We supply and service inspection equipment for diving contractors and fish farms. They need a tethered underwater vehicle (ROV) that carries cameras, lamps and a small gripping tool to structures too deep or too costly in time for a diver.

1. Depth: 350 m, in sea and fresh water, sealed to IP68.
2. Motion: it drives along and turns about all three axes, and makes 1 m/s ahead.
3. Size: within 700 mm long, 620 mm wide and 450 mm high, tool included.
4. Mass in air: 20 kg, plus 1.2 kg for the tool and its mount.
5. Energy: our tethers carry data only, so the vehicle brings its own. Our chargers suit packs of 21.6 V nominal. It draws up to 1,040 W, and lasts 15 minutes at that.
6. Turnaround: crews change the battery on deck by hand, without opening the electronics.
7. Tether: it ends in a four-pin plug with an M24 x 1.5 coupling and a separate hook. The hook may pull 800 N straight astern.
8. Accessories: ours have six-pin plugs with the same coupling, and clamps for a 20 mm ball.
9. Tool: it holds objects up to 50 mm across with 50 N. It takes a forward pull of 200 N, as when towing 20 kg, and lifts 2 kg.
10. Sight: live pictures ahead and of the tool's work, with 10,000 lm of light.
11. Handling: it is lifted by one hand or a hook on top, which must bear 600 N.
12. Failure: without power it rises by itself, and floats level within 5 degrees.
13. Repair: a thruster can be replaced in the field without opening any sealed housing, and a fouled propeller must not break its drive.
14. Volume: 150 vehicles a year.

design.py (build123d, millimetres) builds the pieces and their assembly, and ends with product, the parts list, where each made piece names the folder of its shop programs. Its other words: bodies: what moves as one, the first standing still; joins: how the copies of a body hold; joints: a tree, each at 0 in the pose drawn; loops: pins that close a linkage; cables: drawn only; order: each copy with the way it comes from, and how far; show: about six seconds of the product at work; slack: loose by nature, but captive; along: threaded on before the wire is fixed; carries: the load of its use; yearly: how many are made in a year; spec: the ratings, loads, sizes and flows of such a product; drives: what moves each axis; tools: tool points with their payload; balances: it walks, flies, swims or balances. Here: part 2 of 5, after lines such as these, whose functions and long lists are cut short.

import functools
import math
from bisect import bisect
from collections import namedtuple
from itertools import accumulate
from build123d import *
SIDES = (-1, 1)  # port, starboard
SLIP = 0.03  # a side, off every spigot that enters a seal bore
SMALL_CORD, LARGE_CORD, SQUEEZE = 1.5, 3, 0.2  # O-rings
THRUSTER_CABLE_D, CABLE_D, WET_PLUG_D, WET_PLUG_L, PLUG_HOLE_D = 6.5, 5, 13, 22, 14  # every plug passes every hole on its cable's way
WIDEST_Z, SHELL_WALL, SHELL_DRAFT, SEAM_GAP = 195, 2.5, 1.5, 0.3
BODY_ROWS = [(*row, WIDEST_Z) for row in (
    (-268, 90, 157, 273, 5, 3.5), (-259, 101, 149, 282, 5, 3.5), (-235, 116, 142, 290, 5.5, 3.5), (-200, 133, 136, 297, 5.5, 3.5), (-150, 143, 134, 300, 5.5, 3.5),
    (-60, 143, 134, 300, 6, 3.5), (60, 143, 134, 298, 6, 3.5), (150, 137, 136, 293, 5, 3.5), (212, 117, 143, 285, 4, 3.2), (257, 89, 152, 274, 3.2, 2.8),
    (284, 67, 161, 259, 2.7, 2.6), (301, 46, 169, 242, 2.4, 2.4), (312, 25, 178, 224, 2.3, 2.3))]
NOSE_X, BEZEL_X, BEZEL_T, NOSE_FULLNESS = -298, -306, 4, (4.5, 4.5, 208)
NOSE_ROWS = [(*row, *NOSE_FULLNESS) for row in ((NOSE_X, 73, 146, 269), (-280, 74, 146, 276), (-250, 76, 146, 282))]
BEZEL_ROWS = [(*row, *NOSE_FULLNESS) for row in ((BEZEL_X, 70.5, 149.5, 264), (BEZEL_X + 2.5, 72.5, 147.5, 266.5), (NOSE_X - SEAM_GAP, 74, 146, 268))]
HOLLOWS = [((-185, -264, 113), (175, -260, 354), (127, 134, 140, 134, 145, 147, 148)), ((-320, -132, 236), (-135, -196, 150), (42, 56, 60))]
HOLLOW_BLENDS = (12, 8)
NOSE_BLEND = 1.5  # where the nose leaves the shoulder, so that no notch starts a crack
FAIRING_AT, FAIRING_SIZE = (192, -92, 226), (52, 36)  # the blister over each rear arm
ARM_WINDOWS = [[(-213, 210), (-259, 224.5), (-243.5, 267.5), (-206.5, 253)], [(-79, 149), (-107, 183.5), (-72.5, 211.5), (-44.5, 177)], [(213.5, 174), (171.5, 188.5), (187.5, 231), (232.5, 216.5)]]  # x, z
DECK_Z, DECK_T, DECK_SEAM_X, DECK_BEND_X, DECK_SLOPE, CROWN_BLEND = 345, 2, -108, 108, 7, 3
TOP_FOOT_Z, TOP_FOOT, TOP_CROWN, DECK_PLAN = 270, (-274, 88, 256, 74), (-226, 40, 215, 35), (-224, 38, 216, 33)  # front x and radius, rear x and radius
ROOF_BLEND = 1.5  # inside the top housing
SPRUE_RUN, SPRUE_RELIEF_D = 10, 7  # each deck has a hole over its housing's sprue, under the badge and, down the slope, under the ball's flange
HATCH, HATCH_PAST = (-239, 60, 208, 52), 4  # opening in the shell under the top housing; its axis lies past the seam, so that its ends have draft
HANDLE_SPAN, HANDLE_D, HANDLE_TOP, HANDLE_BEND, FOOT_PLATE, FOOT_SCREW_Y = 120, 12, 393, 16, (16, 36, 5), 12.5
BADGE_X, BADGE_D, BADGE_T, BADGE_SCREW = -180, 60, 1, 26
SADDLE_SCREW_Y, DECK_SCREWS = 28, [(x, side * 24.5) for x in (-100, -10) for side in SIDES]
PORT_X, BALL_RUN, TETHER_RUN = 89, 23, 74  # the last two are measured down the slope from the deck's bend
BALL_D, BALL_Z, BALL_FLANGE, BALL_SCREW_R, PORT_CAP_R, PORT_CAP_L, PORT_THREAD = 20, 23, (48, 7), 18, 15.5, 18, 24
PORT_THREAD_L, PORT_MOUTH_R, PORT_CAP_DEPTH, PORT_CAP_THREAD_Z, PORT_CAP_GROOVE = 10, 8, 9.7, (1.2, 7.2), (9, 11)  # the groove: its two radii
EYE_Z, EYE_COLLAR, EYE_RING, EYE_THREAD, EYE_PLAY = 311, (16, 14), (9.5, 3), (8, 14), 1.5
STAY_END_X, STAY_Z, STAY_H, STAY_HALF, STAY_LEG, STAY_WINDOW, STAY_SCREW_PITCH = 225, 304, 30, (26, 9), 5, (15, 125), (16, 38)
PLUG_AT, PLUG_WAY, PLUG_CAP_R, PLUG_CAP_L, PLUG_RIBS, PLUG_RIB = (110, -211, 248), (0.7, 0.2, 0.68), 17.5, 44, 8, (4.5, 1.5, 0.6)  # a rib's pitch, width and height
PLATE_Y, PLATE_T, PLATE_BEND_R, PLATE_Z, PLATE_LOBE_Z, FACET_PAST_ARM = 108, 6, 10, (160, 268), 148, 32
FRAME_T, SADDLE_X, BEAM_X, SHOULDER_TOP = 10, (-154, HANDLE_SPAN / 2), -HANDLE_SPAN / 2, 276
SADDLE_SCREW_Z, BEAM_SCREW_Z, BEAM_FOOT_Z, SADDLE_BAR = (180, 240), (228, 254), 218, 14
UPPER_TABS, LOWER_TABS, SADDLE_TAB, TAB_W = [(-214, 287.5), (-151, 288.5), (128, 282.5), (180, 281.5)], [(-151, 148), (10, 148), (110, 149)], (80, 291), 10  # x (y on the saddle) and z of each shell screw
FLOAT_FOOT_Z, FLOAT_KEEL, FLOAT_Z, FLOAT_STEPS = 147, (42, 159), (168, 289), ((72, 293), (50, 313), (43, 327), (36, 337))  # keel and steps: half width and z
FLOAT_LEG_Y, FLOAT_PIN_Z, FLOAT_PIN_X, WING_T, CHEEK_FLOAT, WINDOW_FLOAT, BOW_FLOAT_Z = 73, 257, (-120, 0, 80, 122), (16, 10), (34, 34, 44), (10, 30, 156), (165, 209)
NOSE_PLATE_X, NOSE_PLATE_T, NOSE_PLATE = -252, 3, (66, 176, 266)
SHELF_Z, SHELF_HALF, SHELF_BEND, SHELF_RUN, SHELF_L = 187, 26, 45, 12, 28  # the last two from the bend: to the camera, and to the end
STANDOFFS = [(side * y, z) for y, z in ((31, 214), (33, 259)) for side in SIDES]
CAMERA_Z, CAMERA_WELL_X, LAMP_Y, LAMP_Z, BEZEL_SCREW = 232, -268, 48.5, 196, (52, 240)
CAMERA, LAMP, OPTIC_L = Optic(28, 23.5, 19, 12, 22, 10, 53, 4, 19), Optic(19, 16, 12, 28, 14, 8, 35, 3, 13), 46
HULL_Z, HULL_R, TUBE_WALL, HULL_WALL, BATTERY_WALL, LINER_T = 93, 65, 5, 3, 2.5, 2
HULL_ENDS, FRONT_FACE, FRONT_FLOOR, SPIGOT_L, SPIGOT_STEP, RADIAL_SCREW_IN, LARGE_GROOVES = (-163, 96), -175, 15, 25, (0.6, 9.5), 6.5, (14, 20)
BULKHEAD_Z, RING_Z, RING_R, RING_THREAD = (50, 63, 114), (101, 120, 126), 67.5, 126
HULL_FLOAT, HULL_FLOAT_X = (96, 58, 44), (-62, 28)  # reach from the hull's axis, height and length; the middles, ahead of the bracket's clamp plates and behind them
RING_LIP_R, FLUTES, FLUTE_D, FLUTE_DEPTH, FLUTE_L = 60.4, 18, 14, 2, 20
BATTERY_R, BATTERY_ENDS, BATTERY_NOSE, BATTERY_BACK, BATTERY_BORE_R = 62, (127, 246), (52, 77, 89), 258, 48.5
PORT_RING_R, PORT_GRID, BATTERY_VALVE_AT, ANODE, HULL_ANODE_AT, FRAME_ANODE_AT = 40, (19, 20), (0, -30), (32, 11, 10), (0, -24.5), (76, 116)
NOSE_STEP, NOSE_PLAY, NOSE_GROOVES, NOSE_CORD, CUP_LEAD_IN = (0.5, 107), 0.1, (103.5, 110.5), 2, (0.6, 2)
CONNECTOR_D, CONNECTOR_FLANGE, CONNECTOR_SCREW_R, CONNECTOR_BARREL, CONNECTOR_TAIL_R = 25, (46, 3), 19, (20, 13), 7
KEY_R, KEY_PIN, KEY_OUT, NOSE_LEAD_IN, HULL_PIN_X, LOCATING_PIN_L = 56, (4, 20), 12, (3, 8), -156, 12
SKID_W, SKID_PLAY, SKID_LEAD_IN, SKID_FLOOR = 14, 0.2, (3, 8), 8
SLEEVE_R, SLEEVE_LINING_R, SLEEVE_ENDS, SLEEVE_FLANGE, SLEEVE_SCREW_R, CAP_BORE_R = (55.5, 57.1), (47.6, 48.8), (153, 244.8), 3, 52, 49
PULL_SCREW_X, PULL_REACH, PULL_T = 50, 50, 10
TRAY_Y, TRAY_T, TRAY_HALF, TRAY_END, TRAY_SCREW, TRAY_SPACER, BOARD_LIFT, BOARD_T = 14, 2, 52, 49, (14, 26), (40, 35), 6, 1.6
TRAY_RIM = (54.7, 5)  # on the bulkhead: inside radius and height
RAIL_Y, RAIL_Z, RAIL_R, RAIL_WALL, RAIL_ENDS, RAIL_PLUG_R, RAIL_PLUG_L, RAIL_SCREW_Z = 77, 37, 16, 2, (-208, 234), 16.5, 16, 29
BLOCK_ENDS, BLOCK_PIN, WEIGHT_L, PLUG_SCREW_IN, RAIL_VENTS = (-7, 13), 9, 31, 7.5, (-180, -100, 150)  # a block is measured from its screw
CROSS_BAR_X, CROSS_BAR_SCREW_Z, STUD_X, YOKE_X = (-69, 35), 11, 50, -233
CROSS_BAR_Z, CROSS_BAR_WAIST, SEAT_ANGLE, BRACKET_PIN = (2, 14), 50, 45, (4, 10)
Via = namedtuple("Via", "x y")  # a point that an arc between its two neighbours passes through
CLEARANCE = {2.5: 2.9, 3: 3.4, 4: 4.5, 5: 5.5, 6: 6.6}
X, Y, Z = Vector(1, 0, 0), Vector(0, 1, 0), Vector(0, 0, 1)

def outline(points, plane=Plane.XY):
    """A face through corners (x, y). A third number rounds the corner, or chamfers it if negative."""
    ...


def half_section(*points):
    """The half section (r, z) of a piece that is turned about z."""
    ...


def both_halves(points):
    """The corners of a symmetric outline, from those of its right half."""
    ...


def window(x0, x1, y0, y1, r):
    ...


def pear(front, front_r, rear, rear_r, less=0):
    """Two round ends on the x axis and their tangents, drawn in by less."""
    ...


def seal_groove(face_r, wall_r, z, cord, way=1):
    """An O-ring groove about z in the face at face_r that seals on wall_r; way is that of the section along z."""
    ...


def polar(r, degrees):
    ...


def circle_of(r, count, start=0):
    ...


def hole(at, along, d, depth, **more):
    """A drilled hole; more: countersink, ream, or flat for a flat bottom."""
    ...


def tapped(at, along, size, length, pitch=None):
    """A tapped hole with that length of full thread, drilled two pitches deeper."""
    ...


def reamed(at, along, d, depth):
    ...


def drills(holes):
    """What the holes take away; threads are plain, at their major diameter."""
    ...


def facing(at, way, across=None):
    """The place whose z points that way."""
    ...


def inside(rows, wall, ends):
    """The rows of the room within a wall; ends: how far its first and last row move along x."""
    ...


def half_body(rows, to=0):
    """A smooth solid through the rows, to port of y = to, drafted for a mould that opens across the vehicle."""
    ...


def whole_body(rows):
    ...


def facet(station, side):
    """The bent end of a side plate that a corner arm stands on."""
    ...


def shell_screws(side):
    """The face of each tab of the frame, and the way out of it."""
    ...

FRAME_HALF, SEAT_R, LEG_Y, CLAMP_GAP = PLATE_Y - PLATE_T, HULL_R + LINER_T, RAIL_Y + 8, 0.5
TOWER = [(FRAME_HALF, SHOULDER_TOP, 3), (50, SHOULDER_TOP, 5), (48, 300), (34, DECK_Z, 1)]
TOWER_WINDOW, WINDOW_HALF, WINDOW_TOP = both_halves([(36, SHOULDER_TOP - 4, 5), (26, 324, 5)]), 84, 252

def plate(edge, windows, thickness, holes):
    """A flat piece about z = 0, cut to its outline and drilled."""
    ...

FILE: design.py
def saddle_holes(deck_screws):
    return [*(tapped((side * FRAME_HALF, z, 0), X * -side, 5, 11.5) for side in SIDES for z in SADDLE_SCREW_Z),
            *(tapped((side * RAIL_Y, HULL_Z + CLAMP_GAP, 0), Y, 5, 17.5) for side in SIDES),
            *(tapped((y, DECK_Z, 0), -Y, size, 11) for y, size in deck_screws)]


FRONT_SADDLE_HOLES = [*saddle_holes([(-SADDLE_SCREW_Y, 4), (0, 3), (SADDLE_SCREW_Y, 4)]), *(tapped((*at, -FRAME_T / 2), Z, 5, FRAME_T + 2) for at in STANDOFFS),
                      reamed((0, HULL_Z + SEAT_R, HULL_PIN_X - SADDLE_X[0]), Y, 2.98, 10), tapped((*FRAME_ANODE_AT, -FRAME_T / 2), Z, 4, FRAME_T + 2)]
STAY_SCREWS = [(a * STAY_SCREW_PITCH[0] / 2, b * STAY_SCREW_PITCH[1] / 2) for a in SIDES for b in SIDES]  # up, across
REAR_SADDLE_HOLES = [*saddle_holes([(side * FOOT_SCREW_Y, 4) for side in SIDES]),
                     *(hole((y, STAY_Z + z, -FRAME_T / 2), Z, CLEARANCE[6], FRAME_T + 1, countersink=14) for z, y in STAY_SCREWS),
                     *(tapped((side * SADDLE_TAB[0], SADDLE_TAB[1], 0), -Y, 3, 7.5) for side in SIDES)]
BEAM_HOLES = [*(tapped((side * FRAME_HALF, z, 0), X * -side, 5, 11.5) for side in SIDES for z in BEAM_SCREW_Z), *(tapped((side * FOOT_SCREW_Y, DECK_Z, 0), -Y, 4, 11) for side in SIDES)]
CRADLE_HOLES = [hole((side * RAIL_Y, HULL_Z - CLAMP_GAP, 0), -Y, CLEARANCE[5], HULL_Z - RAIL_Z - RAIL_R + 1) for side in SIDES]


def saddle(holes, way_top, windows, tab=()):
    """Sits on the hull, spaces the side plates and carries the deck; the cables pass beside the hull."""
    foot = math.sqrt(SEAT_R ** 2 - CLAMP_GAP ** 2)
    edge = both_halves([Via(0, HULL_Z + SEAT_R), (foot, HULL_Z + CLAMP_GAP), (LEG_Y, HULL_Z + CLAMP_GAP), (LEG_Y, 146, 5), (FRAME_HALF, PLATE_Z[0] + 2, 3), TOWER[0], *tab, *TOWER[1:]])
    cable_way = both_halves([Via(0, HULL_Z + SEAT_R + 8), (62, 135.2), (74, 135.2, 4), (74, 152, 5), (WINDOW_HALF, 166, 5), (WINDOW_HALF, way_top, 5)])
    return plate(edge, [cable_way, *windows], FRAME_T, holes)


def make_front_saddle():
    bar = STANDOFFS[0][1]
    return saddle(FRONT_SADDLE_HOLES, bar - SADDLE_BAR / 2, [window(-WINDOW_HALF, WINDOW_HALF, bar + SADDLE_BAR / 2, WINDOW_TOP, 6), TOWER_WINDOW])


def make_rear_saddle():
    (y, z), half = SADDLE_TAB, TAB_W / 2
    return saddle(REAR_SADDLE_HOLES, WINDOW_TOP, [], [(y + half + 3, SHOULDER_TOP), (y + half, z, 1.5), (y - half, z, 1.5), (y - half - 3, SHOULDER_TOP)])


def make_deck_beam():
    """Takes the handle's front foot."""
    return plate(both_halves([(WINDOW_HALF, WINDOW_TOP + 10, 6), (WINDOW_HALF, BEAM_FOOT_Z, 3), (FRAME_HALF, BEAM_FOOT_Z, 3), *TOWER]), [TOWER_WINDOW], FRAME_T, BEAM_HOLES)


def on_rail(degrees):
    """A point of the starboard rail's outside, across the vehicle."""
    return RAIL_Y + polar(RAIL_R, degrees)[0], RAIL_Z + polar(RAIL_R, degrees)[1]


def make_cradle():
    """The lower half of a hull clamp, with a seat for each rail."""
    top = HULL_Z - CLAMP_GAP
    band = lambda degrees: (polar(SEAT_R + 5, degrees)[0], HULL_Z + polar(SEAT_R + 5, degrees)[1])
    return plate(both_halves([Via(0, HULL_Z - SEAT_R), (math.sqrt(SEAT_R ** 2 - CLAMP_GAP ** 2), top), (LEG_Y, top), on_rail(60), Via(*on_rail(110)), on_rail(165),
                              band(-48), Via(*band(-70)), (0, HULL_Z - SEAT_R - 5)]), [], FRAME_T, CRADLE_HOLES)


RAIL_SEAT_D, RAIL_SEAT_L = 2 * (RAIL_R - RAIL_WALL) + 0.5, 15
PLUG_SCREW_HOLES = [hole((0, -RAIL_R, z - side * PLUG_SCREW_IN), Y, CLEARANCE[3], 5, countersink=6.8) for z, side in zip(RAIL_ENDS, SIDES)]
RAIL_HOLES = [*(reamed((0, 0, z), Z * -side, RAIL_SEAT_D, RAIL_SEAT_L + 2) for z, side in zip(RAIL_ENDS, SIDES)), *PLUG_SCREW_HOLES,
              *(h for x in SADDLE_X for h in (hole((0, -RAIL_R, x), Y, 9.5, 8), hole((0, RAIL_R, x), -Y, CLEARANCE[5], 6), hole((0, -RAIL_R, x + BLOCK_PIN), Y, 3.2, 5))),
              *(hole((0, RAIL_R, x), -Y, 3, 5) for x in RAIL_VENTS), *(hole((0, -RAIL_R, x), Y, BRACKET_PIN[0] + 0.5, 5) for x in CROSS_BAR_X)]
RAIL_PLAY, RAIL_SPIGOT_R = 0.5, RAIL_SEAT_D / 2 - 0.1
SLUG_R, BLOCK_SEAT = RAIL_R - RAIL_WALL - RAIL_PLAY, RAIL_SCREW_Z - RAIL_Z - RAIL_PLAY
BLOCK_HOLES = [hole((0, -SLUG_R, 0), Y, 9.5, SLUG_R + BLOCK_SEAT, flat=True), hole((0, BLOCK_SEAT, 0), Y, CLEARANCE[5], 24)]
BLOCK_PIN_HOLES = [reamed((0, -SLUG_R, BLOCK_PIN), Y, 2.98, LOCATING_PIN_L - 2)]
RAIL_PLUG_HOLES = [tapped((0, -RAIL_SPIGOT_R, -PLUG_SCREW_IN), Y, 3, 9.3), tapped((0, 0, -RAIL_SEAT_L), Z, 5, 11.5)]
WEIGHT_HOLES = [hole((0, 0, -WEIGHT_L / 2), Z, CLEARANCE[5], WEIGHT_L + 1, countersink=11.3)]


def make_rail():
    """Flooded; the air leaves through the vents on top."""
    with BuildPart() as part:
        with BuildSketch(Plane.XY.offset(RAIL_ENDS[0])):
            Circle(RAIL_R)
            Circle(RAIL_R - RAIL_WALL, mode=Mode.SUBTRACT)
        extrude(amount=RAIL_ENDS[1] - RAIL_ENDS[0])
        add(drills(RAIL_HOLES), mode=Mode.SUBTRACT)
    return part.part


def make_rail_plug():
    """Held by one screw from below; it comes out with its trim weight."""
    with BuildPart() as part:
        revolve(half_section((0, -RAIL_SEAT_L), (RAIL_SPIGOT_R, -RAIL_SEAT_L, -1), (RAIL_SPIGOT_R, 0), (RAIL_PLUG_R, 0), (RAIL_PLUG_R, RAIL_PLUG_L, 6), (0, RAIL_PLUG_L)), Axis.Z)
        add(drills(RAIL_PLUG_HOLES), mode=Mode.SUBTRACT)
    return part.part


def slug(r, length, holes=(), middle=0):
    """A length of round stock that slides into a rail."""
    with BuildPart() as part:
        with Locations((0, 0, middle)):
            Cylinder(r, length)
        if holes:
            add(drills(holes), mode=Mode.SUBTRACT)
    return part.part


def make_clamp_block():
    """Takes the head of a clamp screw."""
    return slug(SLUG_R, BLOCK_ENDS[1] - BLOCK_ENDS[0], BLOCK_HOLES + BLOCK_PIN_HOLES, sum(BLOCK_ENDS) / 2)


def make_trim_weight():
    """For sea water, and taken out in fresh."""
    return slug(SLUG_R, WEIGHT_L, WEIGHT_HOLES)


RAIL_FLOAT_R = RAIL_R - RAIL_WALL - 0.25
RAIL_ROOMS = [(SADDLE_X[0] + BLOCK_ENDS[1], SADDLE_X[1] + BLOCK_ENDS[0]), (SADDLE_X[1] + BLOCK_ENDS[1], RAIL_ENDS[1] - RAIL_SEAT_L - WEIGHT_L)]


def make_long_rail_float():
    """Fills the rail between its clamp blocks."""
    return slug(RAIL_FLOAT_R, RAIL_ROOMS[0][1] - RAIL_ROOMS[0][0] - 0.5)


def make_short_rail_float():
    """Fills it from the rear block to the trim weight."""
    return slug(RAIL_FLOAT_R, RAIL_ROOMS[1][1] - RAIL_ROOMS[1][0] - 0.5)


STAY_L = STAY_END_X - SADDLE_X[1] - FRAME_T / 2
STAY_HOLES = [*(tapped((*at, 0), Z, 6, 12) for at in STAY_SCREWS), tapped((EYE_Z - STAY_Z, 0, STAY_L), -Z, EYE_THREAD[0], EYE_THREAD[1] + 2)]


def stay_half(run):
    """Half the stay's width, so far behind the saddle."""
    return STAY_HALF[0] + (STAY_HALF[1] - STAY_HALF[0]) * run / STAY_L


def stay_plan():
    return outline(both_halves([(STAY_HALF[0], 0, 1), (STAY_HALF[1], STAY_L, 1)]), Plane.YZ)


def stay_window():
    return outline(both_halves([(stay_half(run) - STAY_LEG, run, 7) for run in STAY_WINDOW]), Plane.YZ)


def make_tether_stay():
    """An A-frame that leads the tether's pull into the rear saddle."""
    with BuildPart() as part:
        extrude(stay_plan(), STAY_H / 2, both=True)
        extrude(stay_window(), STAY_H, both=True, mode=Mode.SUBTRACT)
        add(drills(STAY_HOLES), mode=Mode.SUBTRACT)
    return part.part


SHELF_ROOT = SHELF_Z + 2 * NOSE_PLATE_T * math.tan(math.radians(SHELF_BEND / 2))  # where the bend leaves the upright face
SHELF = Plane((0, SHELF_Z, 0), x_dir=X, z_dir=(0, *polar(1, 90 - SHELF_BEND)))  # the face that the lower camera sits on; its y runs up to the bend
NOSE_PLATE_EDGE = both_halves([(SHELF_HALF, SHELF_ROOT), (SHELF_HALF, SHELF_ROOT + 2), (SHELF_HALF + 3.5, SHELF_ROOT + 2), (SHELF_HALF + 3.5, NOSE_PLATE[1], 2),
                               (NOSE_PLATE[0], NOSE_PLATE[1], 8), (NOSE_PLATE[0], NOSE_PLATE[2], 16)])
CAMERA_SCREWS, LAMP_SCREWS = [(side * CAMERA.screw_r, 0) for side in SIDES], [(0, side * LAMP.screw_r) for side in SIDES]
NOSE_PLATE_HOLES = [
    *(hole((y, z, 0), Z, d, NOSE_PLATE_T + 1) for y, z, d in (
        (0, CAMERA_Z, 15), *((y, CAMERA_Z, CLEARANCE[4]) for y, _ in CAMERA_SCREWS), *((*at, CLEARANCE[5]) for at in STANDOFFS),
        *((side * LAMP_Y, LAMP_Z, 15) for side in SIDES), *((side * LAMP_Y, LAMP_Z + z, CLEARANCE[3]) for side in SIDES for _, z in LAMP_SCREWS))),
    *(hole((side * BEZEL_SCREW[0], BEZEL_SCREW[1], 0), Z, CLEARANCE[4], NOSE_PLATE_T + 1) for side in SIDES),
    *(hole(SHELF.from_local_coords((y, -SHELF_RUN)), SHELF.z_dir, d, NOSE_PLATE_T + 1) for y, d in ((0, 15), *((y, CLEARANCE[4]) for y, _ in CAMERA_SCREWS)))]


def make_nose_plate():
    """Carries the forward camera and the lamps, and on a slanted shelf the lower camera. That looks down between the fingertips, and sees from plumb
    to the lit floor ahead, where the forward camera's view begins.."""
    t = NOSE_PLATE_T
    end = lambda depth: tuple(SHELF.from_local_coords((0, -SHELF_L, depth)))[1:]
    with BuildPart() as part:
        extrude(outline(NOSE_PLATE_EDGE), t, dir=Z)
        extrude(outline([(SHELF_ROOT, 0), (SHELF_Z, 0, 2 * t), end(0), end(t), ((SHELF_Z + SHELF_ROOT) / 2, t, t), (SHELF_ROOT, t)], Plane.YZ), SHELF_HALF, both=True)
        add(drills(NOSE_PLATE_HOLES), mode=Mode.SUBTRACT)
    return part.part


# ======== Floats of rigid closed-cell PVC foam, 300 kg/m3, which is sold for 450 m and crushes at 700 m
# Without its trim weights the vehicle displaces 25.14 L and weighs 24.87 kg, so it is 0.27 kg light in fresh water; with them it is 0.47 kg light in the sea.
# It floats level within 2 degrees, its centre of buoyancy 20 mm above its centre of mass.
# Each is a stack of layers: z from, z to, and the plans that make up the layer

FLOAT_HALF, FLOAT_PLAY, FLOAT_CORNER = FRAME_HALF - 0.5, 0.5, 11
NOSE_SPAN, FRONT_SPAN, MIDDLE_SPAN, REAR_SPAN = ((a + FRAME_T / 2 + FLOAT_PLAY, b - FRAME_T / 2 - FLOAT_PLAY) for a, b in (
    (NOSE_PLATE_X + NOSE_PLATE_T - FRAME_T / 2, SADDLE_X[0]), (SADDLE_X[0], BEAM_X), (BEAM_X, SADDLE_X[1]), (SADDLE_X[1], 139.5)))


def plan(starboard, port=None):
    """From the corners of each half, bow first; the halves are alike unless port is given."""
    return [*starboard, *((x, -y, *r) for x, y, *r in reversed(port or starboard))]


def strips(span, inner, outer):
    return [[(x, side * y) for x, y in ((span[0], inner), (span[1], inner), (span[1], outer), (span[0], outer))] for side in SIDES]


def slab_plan(span, half):
    return [plan([(x, half) for x in span])]


def tower(plans):
    """The steps that rise into the top housing; plans gives those of a step from its half width."""
    return [(low, high, plans(half)) for low, (half, high) in zip((FLOAT_Z[1], *(z for _, z in FLOAT_STEPS)), FLOAT_STEPS)]


def bay_layers(span, leg_end, body_top, body):
    """Between two frames: legs and a keel with the cables' ways between them, the body, and the tower."""
    legs = strips((span[0], leg_end), FLOAT_LEG_Y, FLOAT_HALF - 2)
    return [(FLOAT_FOOT_Z, FLOAT_KEEL[1], legs), (FLOAT_KEEL[1], FLOAT_Z[0], legs + slab_plan(span, FLOAT_KEEL[0])), (FLOAT_Z[0], body_top, [plan(body)]),
            (body_top, FLOAT_Z[1] - 2, slab_plan(span, FLOAT_HALF)), (FLOAT_Z[1] - 2, FLOAT_Z[1], slab_plan(span, FLOAT_HALF - 3)), *tower(lambda half: slab_plan(span, half))]


def tongue(x, way):
    """Fills the window of the frame beside it."""
    return [(x + way * (FRAME_T + FLOAT_PLAY), WINDOW_HALF - 13), (x, WINDOW_HALF - 3, FLOAT_CORNER), (x, FLOAT_HALF)][::-way]


ARM_CABLE_X = -102  # the middle thrusters' cables come in behind it
DECK_WAYS = [(Vector(x, 0, 281), Vector(x, side * y, z)) for side, (x, y, z) in zip(SIDES, ((PORT_X, 50, FLOAT_Z[0]), (176, 54, 218)))]  # the deck's leads drop through these
LEAD_WAY = Vector(259, -56, 208), Vector(172, -47, 208)  # the loose lead's run through the rear float
NOSE_ROOT, NOSE_CHEEK = -206, [(-184, 59, FLOAT_CORNER), (-184, 91), (-172, FLOAT_HALF), (NOSE_SPAN[1], FLOAT_HALF)]
NOSE_FORK, NOSE_SIDE = [(NOSE_ROOT - 9, 12, FLOAT_CORNER), (-244, 12), (-244, 44)], (-220, 59)  # the fork passes beside the camera's cable, and over the lamps'
REAR_HIP, TAIL_FLANK, TAIL_END = [(REAR_SPAN[0], FLOAT_HALF), (140, FLOAT_HALF)], [(208, 43, FLOAT_CORNER), (208, 82)], [(272, 41), (276, 24)]
REAR_LEGS, TAIL_SHOULDER = strips((REAR_SPAN[0], 140), FLOAT_LEG_Y, FLOAT_HALF - 2), [(220, 92), (245, 76)]
# A wing's layers from the side plate outward, in x and z: plugs in the plate's windows, the blade, and pads in the shell's bulges
WING_PLUGS = [[(-142, 175, 6), (-117, 175), (-117, 186, FLOAT_CORNER), (-107, 205), (-107, 245, 6), (-142, 245, 6)], [(-25, 175), (47, 175, 6), (47, 223), (20, 227, FLOAT_CORNER), (-8, 245), (-25, 245)],
              [(73, 175, 6), (121, 175, 6), (121, 240), (105, 231, FLOAT_CORNER), (73, 224)]]
hollowed = lambda *corners: [(*corner, FLOAT_CORNER) for corner in corners]
WING_BLADE = [(-193, 224), (-189, 264), (-178, 274), (-140, 281), (-8, 281), *hollowed((-8, 248), (22, 228), (60, 223), (105, 233)), (154, 263), (174, 248), (178, 228), *hollowed((154, 220)), (154, 164), (100, 158),
              (-48, 157), *hollowed((-29, 186), (-26, 216), (-50, 235), (-72, 235), (-100, 214), (-115, 186)), (-113, 159), (-146, 159), *hollowed((-146, 184))]
WING_PADS = [[(-182, 228), (-179, 250), (-160, 265), (-48, 270), *hollowed((-82, 255), (-116, 235)), (-146, 200)], [(-1, 167), (90, 167), (128, 173), (149, 186), (147, 233), *hollowed((100, 209)), (22, 191)]]
BOW_FLOAT_H, BOW_FACET = BOW_FLOAT_Z[1] - BOW_FLOAT_Z[0], facet("front", 1)
BOW_FLOAT = [(-261, 70), (-256, 83), (-244, 97), (-216, 106), (-182, 113), *(tuple(BOW_FACET.corner + BOW_FACET.way * run)[:2] for run in (8, BOW_FACET.length))]

def wing_layers(side):
    """From the outer face of the side plate; z points to port."""
    faces = [-side * depth for depth in (1 - PLATE_T, 0, WING_T[0], sum(WING_T))]
    return [(*sorted(pair), plans) for pair, plans in zip(zip(faces, faces[1:]), (WING_PLUGS, [WING_BLADE], WING_PADS))][::-side]


def beside_stay(half, end):
    inner = lambda x: (x, stay_half(x - STAY_END_X + STAY_L) + 1)
    return [[(x, side * y) for x, y in (inner(REAR_SPAN[0]), inner(end), (end, half - 19), (end - 24, half - 2), (REAR_SPAN[0], half))] for side in SIDES]


def cable_way(mouth, end):
    """A slanting hole that runs out past both points."""
    way = (end - mouth).normalized()
    return hole(mouth - way * 16, way, PLUG_HOLE_D + 1, round((end - mouth).length) + 28)


def nose_step(half):
    half = min(half, FLOAT_STEPS[1][0])
    return [plan([*((x - 182, y) for x, y in (polar(half, degrees) for degrees in (165, 135, 105))), (NOSE_SPAN[1], half)])]


WINGS = ("Port wing float", "Starboard wing float")
FLOATS = {
    "Nose float": [(FLOAT_KEEL[1], FLOAT_Z[0], slab_plan((NOSE_ROOT, NOSE_SPAN[1]), FLOAT_KEEL[0] - 3)), (FLOAT_Z[0], 203, [plan([(NOSE_ROOT - 4, NOSE_SIDE[1]), *NOSE_CHEEK])]),
                   (203, 240, [plan([*NOSE_FORK, NOSE_SIDE, *NOSE_CHEEK])]), (240, 257, [plan([(NOSE_SPAN[0], 44), NOSE_SIDE, *NOSE_CHEEK])]),
                   (257, 280, [plan([(NOSE_SPAN[0], 52), *hollowed(NOSE_SIDE), *NOSE_CHEEK[1:]])]), (280, FLOAT_Z[1], [plan([(-231, 13), (-216, 52), (-202, 74), (-174, 98), (NOSE_SPAN[1], 98)])]), *tower(nose_step)],
    "Front float": bay_layers(FRONT_SPAN, ARM_CABLE_X, 200, [(FRONT_SPAN[0], FLOAT_HALF), (ARM_CABLE_X, FLOAT_HALF), (ARM_CABLE_X, 62, FLOAT_CORNER), (FRONT_SPAN[1], 62)]),
    "Middle float": bay_layers(MIDDLE_SPAN, MIDDLE_SPAN[1], WINDOW_TOP - 1, [*tongue(MIDDLE_SPAN[0], -1), *tongue(MIDDLE_SPAN[1], 1)]),
    "Rear float": [(162, FLOAT_Z[0] + 2, REAR_LEGS + slab_plan((REAR_SPAN[0], 258), 40)),
                   (FLOAT_Z[0] + 2, 218, [plan([*REAR_HIP, *hollowed((142, 40), (208, 40)), TAIL_FLANK[1], *TAIL_SHOULDER, *hollowed((245, 41)), *TAIL_END])]),
                   (218, 242, [plan([*REAR_HIP, *TAIL_FLANK, *TAIL_SHOULDER, (269, 54), *TAIL_END])]), (242, 258, [plan([*REAR_HIP, *TAIL_FLANK, (214, 86), (250, 56), (264, 26)])]),
                   (258, SHOULDER_TOP, [plan([*REAR_HIP, (195, 54, FLOAT_CORNER), (220, 54), (234, 26)])]), (SHOULDER_TOP, 284, [plan([(REAR_SPAN[0], 98), (120, 98), (166, 62), (195, 28)])]),
                   (284, 312, beside_stay(48, 194)), (312, 326, beside_stay(42, 194))],
    **{name: wing_layers(side) for name, side in zip(WINGS, SIDES)},
    "Bow float": [(-BOW_FLOAT_H / 2, BOW_FLOAT_H / 2, [BOW_FLOAT])]}
FLOAT_HOLES = {
    "Nose float": [hole((NOSE_SPAN[1], *at), -X, 10, NOSE_SPAN[1] - NOSE_SPAN[0] + 1) for at in STANDOFFS],
    **{name: [hole((x, side * FLOAT_HALF, FLOAT_PIN_Z), Y * -side, 5.2, 26) for x in FLOAT_PIN_X if span[0] < x < span[1] for side in SIDES] + more for name, span, more in (
        ("Front float", FRONT_SPAN, []), ("Middle float", MIDDLE_SPAN, []),
        ("Rear float", REAR_SPAN, [*(cable_way(foot, top) for top, foot in DECK_WAYS), cable_way(*LEAD_WAY)]))},
    **{name: [hole((*at, 0), Z * -side, 11, sum(WING_T) + 1) for at in ((SADDLE_X[0], SADDLE_SCREW_Z[1]), (FLOAT_PIN_X[0], FLOAT_PIN_Z), (BEAM_X, BEAM_SCREW_Z[1]), (SADDLE_X[1], SADDLE_SCREW_Z[0]))]
       for name, side in zip(WINGS, SIDES)}}
CHEEK_OFFSET = (5, 3.5)  # of its middle from the bezel's standoff, inboard and down
CHEEK_HOLES = [hole((*CHEEK_OFFSET, CHEEK_FLOAT[2] / 2), -Z, 9, CHEEK_FLOAT[2] + 1)]


def buoyancy_block(name):
    with BuildPart() as part:
        for low, high, plans in FLOATS[name]:
            for corners in plans:
                extrude(outline(corners, Plane.XY.offset(low)), high - low, dir=Z)
        if name in FLOAT_HOLES:
            add(drills(FLOAT_HOLES[name]), mode=Mode.SUBTRACT)
    return part.part


def make_nose_float():
    """Threaded on the nose plate's standoffs."""
    return buoyancy_block("Nose float")


def make_front_float():
    return buoyancy_block("Front float")


def make_middle_float():
    return buoyancy_block("Middle float")


def make_rear_float():
    return buoyancy_block("Rear float")


def make_cheek_float():
    """Bonded on the nose plate beside the camera, round a standoff of the bezel."""
    with BuildPart() as part:
        Box(*CHEEK_FLOAT)
        add(drills(CHEEK_HOLES), mode=Mode.SUBTRACT)
    return part.part


def make_port_wing_float():
    """Bonded on the outside of its side plate, with holes over the screws."""
    return buoyancy_block("Port wing float")


def make_starboard_wing_float():
    return buoyancy_block("Starboard wing float")


def make_bow_float():
    """Bonded under a front arm."""
    return buoyancy_block("Bow float")


def make_hull_float():
    """Bonded on the side of the main tube, and clear of the saddles and the clamp plates."""
    reach, height, length = HULL_FLOAT
    half, heel = height / 2, math.sqrt(HULL_R ** 2 - (height / 2) ** 2)
    with BuildPart() as part:
        extrude(outline([(heel, -half), (reach, -half, 8), (reach, half, 8), (heel, half), Via(HULL_R, 0)]), length / 2, both=True)
    return part.part


def make_window_float():
    """Bonded in a window of the front saddle."""
    with BuildPart() as part:
        Box(*WINDOW_FLOAT)
    return part.part


# ======== Shells


def hollow(start, end, radii, more=0):
    """A swept-out room about the line from start to end; its seam lies outboard, clear of the shell."""
    way = Vector(end) - Vector(start)
    flank = Edge.make_spline([(r + more, 0, way.length * k / (len(radii) - 1)) for k, r in enumerate(radii)])
    ends = Wire.make_polygon([flank @ 1, (0, 0, way.length), (0, 0, 0), flank @ 0], close=False)
    return Solid.revolve(Face(Wire([flank, *ends.edges()])), 360, Axis.Z).moved(facing(start, way, way.cross(way.cross(Y))))


def fairing(less):
    length, r = (size - less for size in FAIRING_SIZE)
    flank = Edge.make_ellipse(length, r, Plane.XY, 0, 180)
    return Solid.revolve(Face(Wire([flank, Edge.make_line(flank @ 1, flank @ 0)])), 360, Axis.X).moved(Pos(*FAIRING_AT))


def nose_blend(body, steps=24):
    """A cove in the corner between the nose and the shoulder's tip; it sinks into the wall at both ends, where the step runs out."""
    tip = body.faces().filter_by(GeomType.PLANE).sort_by(Axis.X)[1]
    corner, r, sections = tip.edges().sort_by(SortBy.LENGTH)[0], NOSE_BLEND, []
    for k in range(steps + 1):
        t, sunk = (k + 0.5) / (steps + 1), 0.05 + 0.6 * (2 * k / steps - 1) ** 12
        out = (corner % t).cross(X).normalized()
        out *= -math.copysign(1, out.Y)
        plane = Plane(corner @ t + (X - out) * sunk, x_dir=out, z_dir=X.cross(out))
        sections.append(outline([(r, 0), Via(0.3 * r, 0.3 * r), (0, r), (-r / 2, -r / 2)], plane).outer_wire())
    return Solid.make_loft(sections)


@functools.cache
def skin(wall=0):
    """The port shell's outer shape or, with a wall, the room inside it."""
    to = 0.5 if wall else -SEAM_GAP / 2
    main, nose = (half_body(inside(rows, wall, ends) if wall else rows, to) for rows, ends in ((BODY_ROWS, (wall, -wall)), (NOSE_ROWS, (-1, 1))))
    with BuildPart() as body:
        add(main)
        for room, blend in zip(HOLLOWS, HOLLOW_BLENDS):
            add(hollow(*room, wall), mode=Mode.SUBTRACT)
            fillet(body.faces().filter_by(GeomType.REVOLUTION).sort_by(Axis.X)[0].edges(), blend - wall)
    whole = body.part.fuse(fairing(wall)).fuse(nose)
    return whole if wall else whole.fuse(nose_blend(whole))


WELL_FLOOR, WELL_D, WELL_HOLE_D = 1.8, 6.6, 4  # the wide holes for the M3 screws take up the moulding's scatter in length
LEAD_EXIT, LEAD_EXIT_D = (274, -88, 208), PLUG_HOLE_D + 2
# The keel is open for the down camera, the hull's cables, the saddles and the hull
KEEL = [(-330, 28), (CAMERA_WELL_X - 8, 30.5, 20), (CAMERA_WELL_X + 33, 30.5, 2), (-228, 76, 8), (FRONT_FACE, 76, 4), (FRONT_FACE + 2, 58, 2),
        *(p for x in SADDLE_X for p in ((x - 8, 58, 1), (x - 6, LEG_Y + 2, 1), (x + 6, LEG_Y + 2, 1), (x + 8, 58, 1))), (150, 57, 50), (212, 49, 50), (262, 35, 30), (294, 0)]


def hatch_opening():
    return Solid.extrude(outline(pear(*HATCH), Plane((0, HATCH_PAST, SHOULDER_TOP - 6), x_dir=X, z_dir=Z)), Z * 60)


def keel_opening():
    return Solid.extrude(outline([*((x, -y, *r) for x, y, *r in KEEL), (KEEL[-1][0], 5), (KEEL[0][0], 5)], Plane.XY.offset(HULL_Z)), Z * 78)


def arm_window(corners):
    """Widens inboard, for the core."""
    middle = sum((Vector(x, 0, z) for x, z in corners), Vector()) / len(corners)
    grown = lambda y, factor: outline([(middle.X + (x - middle.X) * factor, middle.Z + (z - middle.Z) * factor, 3) for x, z in corners], Plane((0, y, 0), x_dir=X, z_dir=-Y))
    return Solid.make_loft([grown(-150, 1).outer_wire(), grown(-85, 1.1).outer_wire()], ruled=True)


def screw_pad(at, way):
    """Runs outboard from the tab into the wall."""
    sections = [Wire.make_polygon([at + Vector(x * half, y, 0) + way * z for x, z in ((-1, drop), (1, drop), (1, 20), (-1, 20))]) for y, half, drop in ((5, 5, 0.15), (-35, 6, -0.45))]
    return Solid.make_loft(sections, ruled=True)


def screw_wells():
    return [Solid.revolve(half_section((0, -1), (WELL_HOLE_D / 2, -1), (WELL_HOLE_D / 2, WELL_FLOOR), (WELL_D / 2, WELL_FLOOR), (WELL_D / 2 + 1, 60), (0, 60)), 360, Axis.Z).moved(facing(at, way))
            for at, way in shell_screws(-1)]


@functools.cache
def shell_room():
    """All that the mould's core takes out of the port shell."""
    with BuildPart() as room:
        add(skin(SHELL_WALL))
        add([screw_pad(*seat) for seat in shell_screws(-1)], mode=Mode.SUBTRACT)
        add(hatch_opening())
        add(keel_opening())
        add([arm_window(corners) for corners in ARM_WINDOWS])
        add(Solid.make_cone(LEAD_EXIT_D / 2 + 1, LEAD_EXIT_D / 2 - 1, 70, Plane(Vector(LEAD_EXIT) + Y * 35, z_dir=-Y)))
    return room.part


@functools.cache
def make_port_shell():
    with BuildPart() as part:
        add(skin())
        add([shell_room(), *screw_wells()], mode=Mode.SUBTRACT)
    return part.part


def make_starboard_shell():
    with BuildPart() as part:
        add(mirror(make_port_shell(), Plane.XZ, mode=Mode.PRIVATE))
    return part.part


BEZEL_POSTS = [(side * BEZEL_SCREW[0], BEZEL_SCREW[1]) for side in SIDES]


def bezel_room():
    """The back of the face, and its holes, which widen toward the back."""
    seat = BEZEL_X + BEZEL_T
    room = whole_body([(x, half - less, low + less, high - less, *rest) for (_, half, low, high, *rest), x, less in ((BEZEL_ROWS[1], seat, SHELL_WALL), (BEZEL_ROWS[2], NOSE_X + 1, SHELL_WALL - 0.3))])
    eyes = [((0, CAMERA_Z), CAMERA.r - 3), *(((side * LAMP_Y, LAMP_Z), LAMP.r - 3) for side in SIDES), *((at, CLEARANCE[4] / 2) for at in BEZEL_POSTS)]
    return room.fuse(*(Solid.make_cone(r, r + 0.1, BEZEL_T + 2, Plane((BEZEL_X - 1, *at), z_dir=X)) for at, r in eyes))


def make_bezel():
    """The face round the camera and the lamps."""
    with BuildPart() as part:
        add(whole_body(BEZEL_ROWS))
        add(bezel_room(), mode=Mode.SUBTRACT)
    return part.part


# The rear of the deck slopes down; this plane is its underside, with its origin in the bend
SLOPE = Plane((DECK_BEND_X, 0, DECK_Z), x_dir=(*polar(1, -DECK_SLOPE)[:1], 0, polar(1, -DECK_SLOPE)[1]), z_dir=(polar(1, DECK_SLOPE)[1], 0, polar(1, DECK_SLOPE)[0]))
FLAT = Plane.XY.offset(DECK_Z)
BALL_SCREWS = [(BALL_RUN + x, y) for x, y in circle_of(BALL_SCREW_R, 3, 0)]
DECK_INSERTS = [*((at, 4) for at in DECK_SCREWS), ((BADGE_X - BADGE_SCREW, 0), 3)]
SPRUES = [(FLAT, (BADGE_X, 0)), (SLOPE, (SPRUE_RUN, 0))]  # front, rear
DECK_SOCKETS = [(FLAT, (PORT_X, 0)), (SLOPE, (TETHER_RUN, 0))]
SADDLE_SCREWS = [(SADDLE_X[0], side * SADDLE_SCREW_Y) for side in SIDES]
HANDLE_SCREWS = [(a * HANDLE_SPAN / 2, b * FOOT_SCREW_Y) for a in SIDES for b in SIDES]


EYE_PASSAGE = Solid.make_cylinder(EYE_COLLAR[0] / 2 + EYE_PLAY, 70, Plane((STAY_END_X, 0, EYE_Z), z_dir=X))


def top_body(wall):
    sections = [outline(pear(*plan, 1.2 * wall), Plane.XY.offset(z)).outer_wire() for plan, z in ((TOP_FOOT, TOP_FOOT_Z - wall), (TOP_CROWN, DECK_Z))]
    body = Solid.make_loft(sections, ruled=True).cut(*(Solid.make_box(800, 400, 60, Plane(plane.location * Pos(-400, -200, -wall))) for plane in (FLAT, SLOPE)))
    roof = [edge for face in body.faces() if face.normal_at().Z > 0.9 for edge in face.edges()]
    return body.fillet(ROOF_BLEND if wall else CROWN_BLEND, [edge for edge in roof if roof.count(edge) == 1])


@functools.cache
def shell_crown():
    """What the top housing stands on, with its gap: the body and the nose, to port and to starboard."""
    halves = [half_body(rows).moved(Pos(0, 0, SEAM_GAP)) for rows in (BODY_ROWS, NOSE_ROWS)]
    return [*halves, *(half.mirror(Plane.XZ) for half in halves)]


def top_room(rear):
    """All that the mould's core takes out of a top housing; the face at the seam has its draft."""
    way = 1 if rear else -1
    with BuildPart() as room:
        add(top_body(SHELL_WALL))
        for at, size in DECK_INSERTS:
            with Locations((*at, DECK_Z - 1)):
                Cone(size + 0.3, size + 0.5, size + 1.5, align=(Align.CENTER, Align.CENTER, Align.MAX), mode=Mode.SUBTRACT)
        for x in (*SADDLE_X, BEAM_X):
            extrude(outline(window(x - FRAME_T / 2 - 0.3, x + FRAME_T / 2 + 0.3, -34.8, 34.8, 0.3), FLAT), 3, both=True)
        for plane, at, d in (*((FLAT, at, size + 1) for at, size in DECK_INSERTS), *((SLOPE, at, 4) for at in BALL_SCREWS), *((*seat, 30) for seat in DECK_SOCKETS)):
            with Locations(plane.from_local_coords(at)):
                Cylinder(d / 2, 16)
        extrude(outline([(DECK_SEAM_X + way * 0.2, 350), (DECK_SEAM_X + way * 1.7, 250), (-way * 400, 250), (-way * 400, 350)], Plane.XZ), 150, both=True)
    return room.part


def top_housing(rear):
    """Stands on the shells; the frames come up through its roof to meet the deck."""
    with BuildPart() as part:
        add(top_body(0))
        add([top_room(rear), EYE_PASSAGE], mode=Mode.SUBTRACT)
        for half in shell_crown():
            add(half, mode=Mode.SUBTRACT)
    return part.part


def make_front_top_housing():
    return top_housing(False)


def make_rear_top_housing():
    return top_housing(True)


def deck_hole(plane, at, d):
    return hole(plane.from_local_coords((*at, DECK_T)), -plane.z_dir, d, DECK_T + 1)


REAR_DECK_HOLES = [*(deck_hole(FLAT, at, CLEARANCE[4]) for at in DECK_SCREWS + HANDLE_SCREWS), *(deck_hole(SLOPE, at, CLEARANCE[3]) for at in BALL_SCREWS),
                   *(deck_hole(plane, at, 16.5) for plane, at in DECK_SOCKETS), deck_hole(*SPRUES[1], SPRUE_RELIEF_D)]


def deck_plan(rear):
    with BuildSketch() as half:
        add(outline(pear(*DECK_PLAN)))
        with Locations((DECK_SEAM_X + (200.4 if rear else -200.4), 0)):
            Rectangle(400, 200, mode=Mode.INTERSECT)
    return half.sketch


def make_front_deck():
    with BuildPart() as part:
        extrude(deck_plan(False).moved(FLAT.location), DECK_T, dir=Z)
        add(drills([*(deck_hole(FLAT, at, CLEARANCE[4]) for at in SADDLE_SCREWS), *(deck_hole(FLAT, (BADGE_X + side * BADGE_SCREW, 0), CLEARANCE[3]) for side in SIDES),
                    deck_hole(*SPRUES[0], SPRUE_RELIEF_D)]), mode=Mode.SUBTRACT)
    return part.part


def make_rear_deck():
    """Its plan is bent down about the line DECK_BEND_X, on a radius of one thickness."""
    start = DECK_BEND_X - DECK_T * math.tan(math.radians(DECK_SLOPE / 2))
    bend = Axis((start, 0, DECK_Z - DECK_T), Y)
    with BuildPart() as part:
        blank = extrude(deck_plan(True).moved(FLAT.location), DECK_T, dir=Z)
        split(bisect_by=Plane.YZ.offset(start), keep=Keep.BOTTOM)
        revolve(part.faces().sort_by(Axis.X)[-1], bend, DECK_SLOPE)
        add(blank.split(Plane.YZ.offset(start)).rotate(bend, DECK_SLOPE))
        add(drills(REAR_DECK_HOLES), mode=Mode.SUBTRACT)
    return part.part


def make_badge():
    with BuildPart() as part:
        with BuildSketch():
            Circle(BADGE_D / 2)
            with GridLocations(2 * BADGE_SCREW, 0, 2, 1):
                Circle(CLEARANCE[3] / 2, mode=Mode.SUBTRACT)
        extrude(amount=BADGE_T)
    return part.part


HANDLE_Z = DECK_Z + DECK_T + FOOT_PLATE[2]
HANDLE_HOLES = [tapped((side * HANDLE_SPAN / 2, 0, 0), Z, 6, 13) for side in SIDES]
HANDLE_FOOT_HOLES = [hole((0, 0, -FOOT_PLATE[2] / 2), Z, CLEARANCE[6], 6, countersink=13.5), *(hole((0, side * FOOT_SCREW_Y, FOOT_PLATE[2] / 2), -Z, CLEARANCE[4], 6) for side in SIDES)]


def make_handle():
    half, rise = HANDLE_SPAN / 2, HANDLE_TOP - HANDLE_Z
    with BuildPart() as part:
        with BuildLine(Plane.XZ):
            FilletPolyline((-half, 0), (-half, rise), (half, rise), (half, 0), radius=HANDLE_BEND)
        with BuildSketch(), Locations((-half, 0)):
            Circle(HANDLE_D / 2)
        sweep()
        add(drills(HANDLE_HOLES), mode=Mode.SUBTRACT)
    return part.part


def make_handle_foot():
    length, width, thickness = FOOT_PLATE
    return plate(window(-length / 2, length / 2, -width / 2, width / 2, 3), [], thickness, HANDLE_FOOT_HOLES)


BALL_MOUNT_HOLES = [hole((*at, BALL_FLANGE[1]), -Z, CLEARANCE[3], BALL_FLANGE[1] + 1, countersink=6.8) for at in circle_of(BALL_SCREW_R, 3, 0)]


def make_ball_mount():
    """An O-ring round the ball's equator gives the clamp its grip."""
    r, neck, (flange_d, flange_t) = BALL_D / 2, 4, BALL_FLANGE
    on_ball = lambda degrees: (polar(r, degrees)[0], BALL_Z + polar(r, degrees)[1])
    with BuildPart() as part:
        revolve(half_section((0, 0), (flange_d / 2, 0), (flange_d / 2, flange_t, -0.5), (neck, flange_t, 2), (neck, on_ball(-66.4)[1]), Via(*on_ball(-40)), on_ball(-8.6),
                             (r - 2.4, on_ball(-8.6)[1]), (r - 2.4, on_ball(8.6)[1]), on_ball(8.6), Via(*on_ball(50)), (0, BALL_Z + r)), Axis.Z)
        add(drills(BALL_MOUNT_HOLES), mode=Mode.SUBTRACT)
    return part.part


def cap_eye(length):
    return [hole((0, -5, length + 3.5), Y, 3, 11)]


def turned_socket_cap(r, length, ribs):
    (pitch, width, height), (start, end), relief_r = PLUG_RIB, PORT_CAP_THREAD_Z, PORT_THREAD / 2 + 0.3
    grooves = [p for k in range(ribs) for z in [pitch * (k + 1)] for p in ((r, z), (r - height, z), (r - height, z + pitch - width), (r, z + pitch - width))]
    with BuildPart() as part:
        revolve(half_section((relief_r, 0), (r, 0, -0.5), *grooves, (r, length, -1.2), (5, length), (5, length + 7, -0.8), (0, length + 7),
                             (0, PORT_CAP_DEPTH), (relief_r, PORT_CAP_DEPTH), (relief_r, end), (PORT_THREAD / 2, end), (PORT_THREAD / 2, start), (relief_r, start)), Axis.Z)
    return part.part


PORT_CAP_GROOVE_DEPTH = SMALL_CORD * (1 - SQUEEZE)


def socket_cap(r, length, ribs):
    """A screw cap for an M24 x 1.5 socket or plug, with an eye for a lanyard. Its roof seats on the rim, and the sea presses the O-ring against the groove's inner wall."""
    with BuildPart() as part:
        add(turned_socket_cap(r, length, ribs))
        with BuildSketch(Plane.XY.offset(PORT_CAP_DEPTH)):
            Circle(PORT_CAP_GROOVE[1])
            Circle(PORT_CAP_GROOVE[0], mode=Mode.SUBTRACT)
        extrude(amount=PORT_CAP_GROOVE_DEPTH, mode=Mode.SUBTRACT)
        add(drills(cap_eye(length)), mode=Mode.SUBTRACT)
    return part.part


def make_port_cap():
    """Knurled for the hand."""
    return socket_cap(PORT_CAP_R, PORT_CAP_L, 0)


def make_plug_cap():
    return socket_cap(PLUG_CAP_R, PLUG_CAP_L, PLUG_RIBS)


# ======== Pressure hull and battery capsule

HULL_SEAL_R, BATTERY_SEAL_R = HULL_R - TUBE_WALL + 0.5, BATTERY_R - TUBE_WALL + 0.5
RADIAL_WAYS = [Vector(*at) for at in circle_of(1, 4, 45)]
# What each port of the front cap serves; those of a pair are port, then starboard
on_ring = lambda degrees: [(side * polar(PORT_RING_R, degrees)[0], polar(PORT_RING_R, degrees)[1]) for side in SIDES]
THRUSTER_PORTS, (LEAD_PORT, GRIPPER_PORT), LAMP_PORTS, DECK_PORTS = [*on_ring(-15), *on_ring(15), *on_ring(45)], on_ring(75), on_ring(-45), on_ring(-75)
INNER_PORTS = [(a * PORT_GRID[0], b * PORT_GRID[1] / 2) for b in (1, -1) for a in (-1, 1, 0)]
CAMERA_PORTS, SPARE_PORTS, (VALVE_PORT, DEPTH_PORT) = INNER_PORTS[:2], INNER_PORTS[2:4], INNER_PORTS[4:]
TOOL_PORTS = [*LAMP_PORTS, *DECK_PORTS, LEAD_PORT, GRIPPER_PORT, *SPARE_PORTS]
HULL_PORTS = [*THRUSTER_PORTS, *CAMERA_PORTS, *TOOL_PORTS, DEPTH_PORT, VALVE_PORT]


def radial_seats(r, ends):
    """Where the countersunk screws sit that keep the caps in a tube, outboard of the O-rings."""
    return [(way * (r - 0.25) + Z * z, way) for z in (ends[0] + RADIAL_SCREW_IN, ends[1] - RADIAL_SCREW_IN) for way in RADIAL_WAYS]


def tube_holes(r, ends):
    return [hole(at + way * 0.25, -way, CLEARANCE[4], TUBE_WALL + 1, countersink=9.5) for at, way in radial_seats(r, ends)]


def spigot_holes(seal_r, z, more=()):
    """Blind, so that no water passes the O-rings."""
    return [tapped(way * (seal_r + SPIGOT_STEP[0] - SLIP) + Z * z, -way, 4, 5.5) for way in (*RADIAL_WAYS, *more)]


def spigot(seal_r, root, way):
    """The outside of a spigot, from its root along z: a wider step for the screws, so that the O-rings clear their holes on the way in, then two grooves."""
    r, (step, step_l) = seal_r - SLIP, SPIGOT_STEP
    return [(r + step, root), (r + step, root + way * (step_l - 0.3)), (r, root + way * (step_l - 0.3)),
            *(p for z in LARGE_GROOVES for p in seal_groove(r, seal_r, root + way * z, LARGE_CORD, way)), (r, root + way * SPIGOT_L, -0.8)]


def spigot_bore(seal_r, r, root):
    """The inside of a spigot that points along z: wide under the grooves, r behind the screws."""
    return [(seal_r - 5.5, root + SPIGOT_L, -0.5), (seal_r - 5.5, root + SPIGOT_L / 2), (r, root + SPIGOT_L / 2, -1)]


SKID_WAYS, SKID_SCREW_Z = [Vector(side * RAIL_Y, RAIL_Z - HULL_Z).normalized() for side in SIDES], (BATTERY_ENDS[0] + RADIAL_SCREW_IN, BATTERY_ENDS[1] - RADIAL_SCREW_IN)
MAIN_TUBE_HOLES = [*tube_holes(HULL_R, HULL_ENDS), hole((0, HULL_R, HULL_PIN_X), -Y, 3.2, TUBE_WALL + 1)]  # the last, outboard of the O-rings, takes the saddle's pin
BATTERY_TUBE_HOLES = [*tube_holes(BATTERY_R, BATTERY_ENDS), *(hole(way * BATTERY_R + Z * z, -way, CLEARANCE[4], TUBE_WALL + 1) for z in SKID_SCREW_Z for way in SKID_WAYS)]


def pressure_tube(r, wall, ends, holes):
    """Thick at the caps, and bored out between them."""
    seal_r, (step, step_l) = r - TUBE_WALL + 0.5, SPIGOT_STEP
    front, back = ([(r, end, -0.4), (seal_r + step, end, -0.4), (seal_r + step, end + way * step_l), (seal_r, end + way * (step_l + 1.8)), (seal_r, end + way * SPIGOT_L), (r - wall, end + way * SPIGOT_L)]
                   for end, way in zip(ends, (1, -1)))
    with BuildPart() as part:
        revolve(half_section(*back, *front[::-1]), Axis.Z)
        add(drills(holes), mode=Mode.SUBTRACT)
    return part.part


def make_main_tube():
    """At 35 bar: 76 MPa in the wall, and a third of the pressure that buckles it."""
    return pressure_tube(HULL_R, HULL_WALL, HULL_ENDS, MAIN_TUBE_HOLES)


def make_battery_tube():
    return pressure_tube(BATTERY_R, BATTERY_WALL, BATTERY_ENDS, BATTERY_TUBE_HOLES)


FRONT_BORE_R, FRONT_INSIDE, DRAG_RING_Z = 50.5, FRONT_FACE + FRONT_FLOOR, sum(RING_Z[1:]) / 2
TRAY_SCREWS = [(a * TRAY_SCREW[0], b * TRAY_SCREW[1]) for b in (1, -1) for a in SIDES]
TRAY_SCREW_HOLES = [tapped((*at, FRONT_INSIDE), -Z, 4, 7.1) for at in TRAY_SCREWS]
FRONT_CAP_HOLES = [*spigot_holes(HULL_SEAL_R, HULL_ENDS[0] + RADIAL_SCREW_IN), *(tapped((*at, FRONT_FACE), Z, 10, FRONT_FLOOR + 2, 1) for at in HULL_PORTS), *TRAY_SCREW_HOLES,
                   tapped((*HULL_ANODE_AT, FRONT_FACE), Z, 4, 7.1)]
SOCKET_SCREW_HOLES, PLUG_FLANGE_HOLES = ([tapped((*at, z), way, 3, 6) for at in circle_of(CONNECTOR_SCREW_R, 3, 90)] for z, way in ((BULKHEAD_Z[1], -Z), (BATTERY_NOSE[1], Z)))  # blind
SLEEVE_SEAT = BATTERY_ENDS[1] - SPIGOT_L

SLEEVE_SCREW_HOLES = [tapped((*at, SLEEVE_SEAT), Z, 3, 6) for at in circle_of(SLEEVE_SCREW_R, 3)]
BULKHEAD_HOLES = [*spigot_holes(HULL_SEAL_R, HULL_ENDS[1] - RADIAL_SCREW_IN), reamed((0, KEY_R, BULKHEAD_Z[2]), -Z, KEY_PIN[0] - 0.02, KEY_PIN[1] - KEY_OUT + 1), *SOCKET_SCREW_HOLES]
BATTERY_LID_HOLES = [*spigot_holes(BATTERY_SEAL_R, SKID_SCREW_Z[0], SKID_WAYS), *PLUG_FLANGE_HOLES, hole((0, KEY_R, BULKHEAD_Z[2]), Z, KEY_PIN[0] + 0.4, KEY_OUT + 1, countersink=5.6)]
BATTERY_CAP_HOLES = [tapped((0, 0, BATTERY_ENDS[1]), Z, 5, 7.6), *spigot_holes(BATTERY_SEAL_R, SKID_SCREW_Z[1], SKID_WAYS), *SLEEVE_SCREW_HOLES,
                     *(tapped((side * PULL_SCREW_X, 0, BATTERY_BACK), -Z, 5, 8) for side in SIDES), tapped((*BATTERY_VALVE_AT, BATTERY_BACK), -Z, 10, BATTERY_BACK - BATTERY_ENDS[1] + 2, 1)]


def make_front_cap():
    """Takes every socket of the hull and carries both trays, so that all is wired before the tube goes over it."""
    root = HULL_ENDS[0]
    with BuildPart() as part:
        revolve(half_section((0, FRONT_FACE), (HULL_R, FRONT_FACE, 4), (HULL_R, root), *spigot(HULL_SEAL_R, root, 1),
                             *spigot_bore(HULL_SEAL_R, FRONT_BORE_R, root), (FRONT_BORE_R, FRONT_INSIDE), (0, FRONT_INSIDE)), Axis.Z)
        add(drills(FRONT_CAP_HOLES), mode=Mode.SUBTRACT)
    return part.part


def make_bulkhead():
    """Closes the main tube, and is the cup that guides the battery's nose onto its socket. The cup stays dry: each of the nose's O-rings seals in a bore of its own,
    over the last 3 mm, so the locking ring squeezes the air inside by a quarter of a bar only. A rim on the hull's side steadies the trays' ends."""
    (inside, floor, face), root, body_r, cup_r = BULKHEAD_Z, HULL_ENDS[1], HULL_R - TUBE_WALL - 3, BATTERY_NOSE[0] + NOSE_PLAY
    (step, step_z), (flare, run) = NOSE_STEP, CUP_LEAD_IN
    with BuildPart() as part:
        revolve(half_section((CONNECTOR_D / 2, floor), (cup_r, floor), (cup_r, step_z - run), (cup_r + step, step_z - 0.3), (cup_r + step, face - run), (cup_r + step + flare, face),
                             (RING_THREAD / 2, face, -1.3), (RING_THREAD / 2, root + 7.5), (RING_THREAD / 2 - 1.6, root + 7.5),
                             (RING_THREAD / 2 - 1.6, root + 4), (HULL_R, root + 4), (HULL_R, root), *spigot(HULL_SEAL_R, root, -1), (body_r, root - SPIGOT_L),
                             (body_r, inside - TRAY_RIM[1]), (TRAY_RIM[0], inside - TRAY_RIM[1], -1.5), (TRAY_RIM[0], inside), (CONNECTOR_D / 2, inside)), Axis.Z)
        add(drills(BULKHEAD_HOLES), mode=Mode.SUBTRACT)
    return part.part


def turned_locking_ring():
    (front, lip, back), r = RING_Z, RING_THREAD / 2
    with BuildPart() as part:
        revolve(half_section((r, front), (RING_R, front, -0.8), (RING_R, back, -1.5), (RING_LIP_R, back, -0.4), (RING_LIP_R, lip, -0.4), (r + 0.3, lip), (r + 0.3, lip - 4), (r, lip - 4)), Axis.Z)
    return part.part


FLUTE_CIRCLE_R = RING_R - FLUTE_DEPTH + FLUTE_D / 2


def make_locking_ring():
    """Captive on the battery lid; draws its flange against the bulkhead. The flutes take wet fingers, or a hook spanner."""
    with BuildPart() as part:
        add(turned_locking_ring())
        with BuildSketch(Plane.XY.offset(RING_Z[2])), PolarLocations(FLUTE_CIRCLE_R, FLUTES):
            Circle(FLUTE_D / 2)
        extrude(amount=-FLUTE_L, mode=Mode.SUBTRACT)
    return part.part


def make_battery_skid():
    """Two of them carry the capsule along the rails, level with the cup and turned to its key."""
    rail, half, (front, back), (drop, run) = math.hypot(RAIL_Y, HULL_Z - RAIL_Z), SKID_W / 2, BATTERY_ENDS, SKID_LEAD_IN
    r, heel = RAIL_PLUG_R + SKID_PLAY, math.sqrt(BATTERY_R ** 2 - half ** 2)
    with BuildPart() as part:
        extrude(outline([(heel, -half), (rail - r + 2, -half), (rail - r + 2, half), (heel, half), Via(BATTERY_R, 0)], Plane.XY.offset(front)), back - front, dir=Z)
        revolve(half_section((rail, front), (rail + r + drop, front), (rail + r, front + run), (rail + r, back), (rail, back)), Axis((rail, 0, 0), Z), mode=Mode.SUBTRACT)
        add(drills([hole((rail - r, 0, z), -X, d, rail - r - to, flat=True) for z in SKID_SCREW_Z for d, to in ((8.4, BATTERY_R + SKID_FLOOR), (CLEARANCE[4], heel))]), mode=Mode.SUBTRACT)
    return part.part
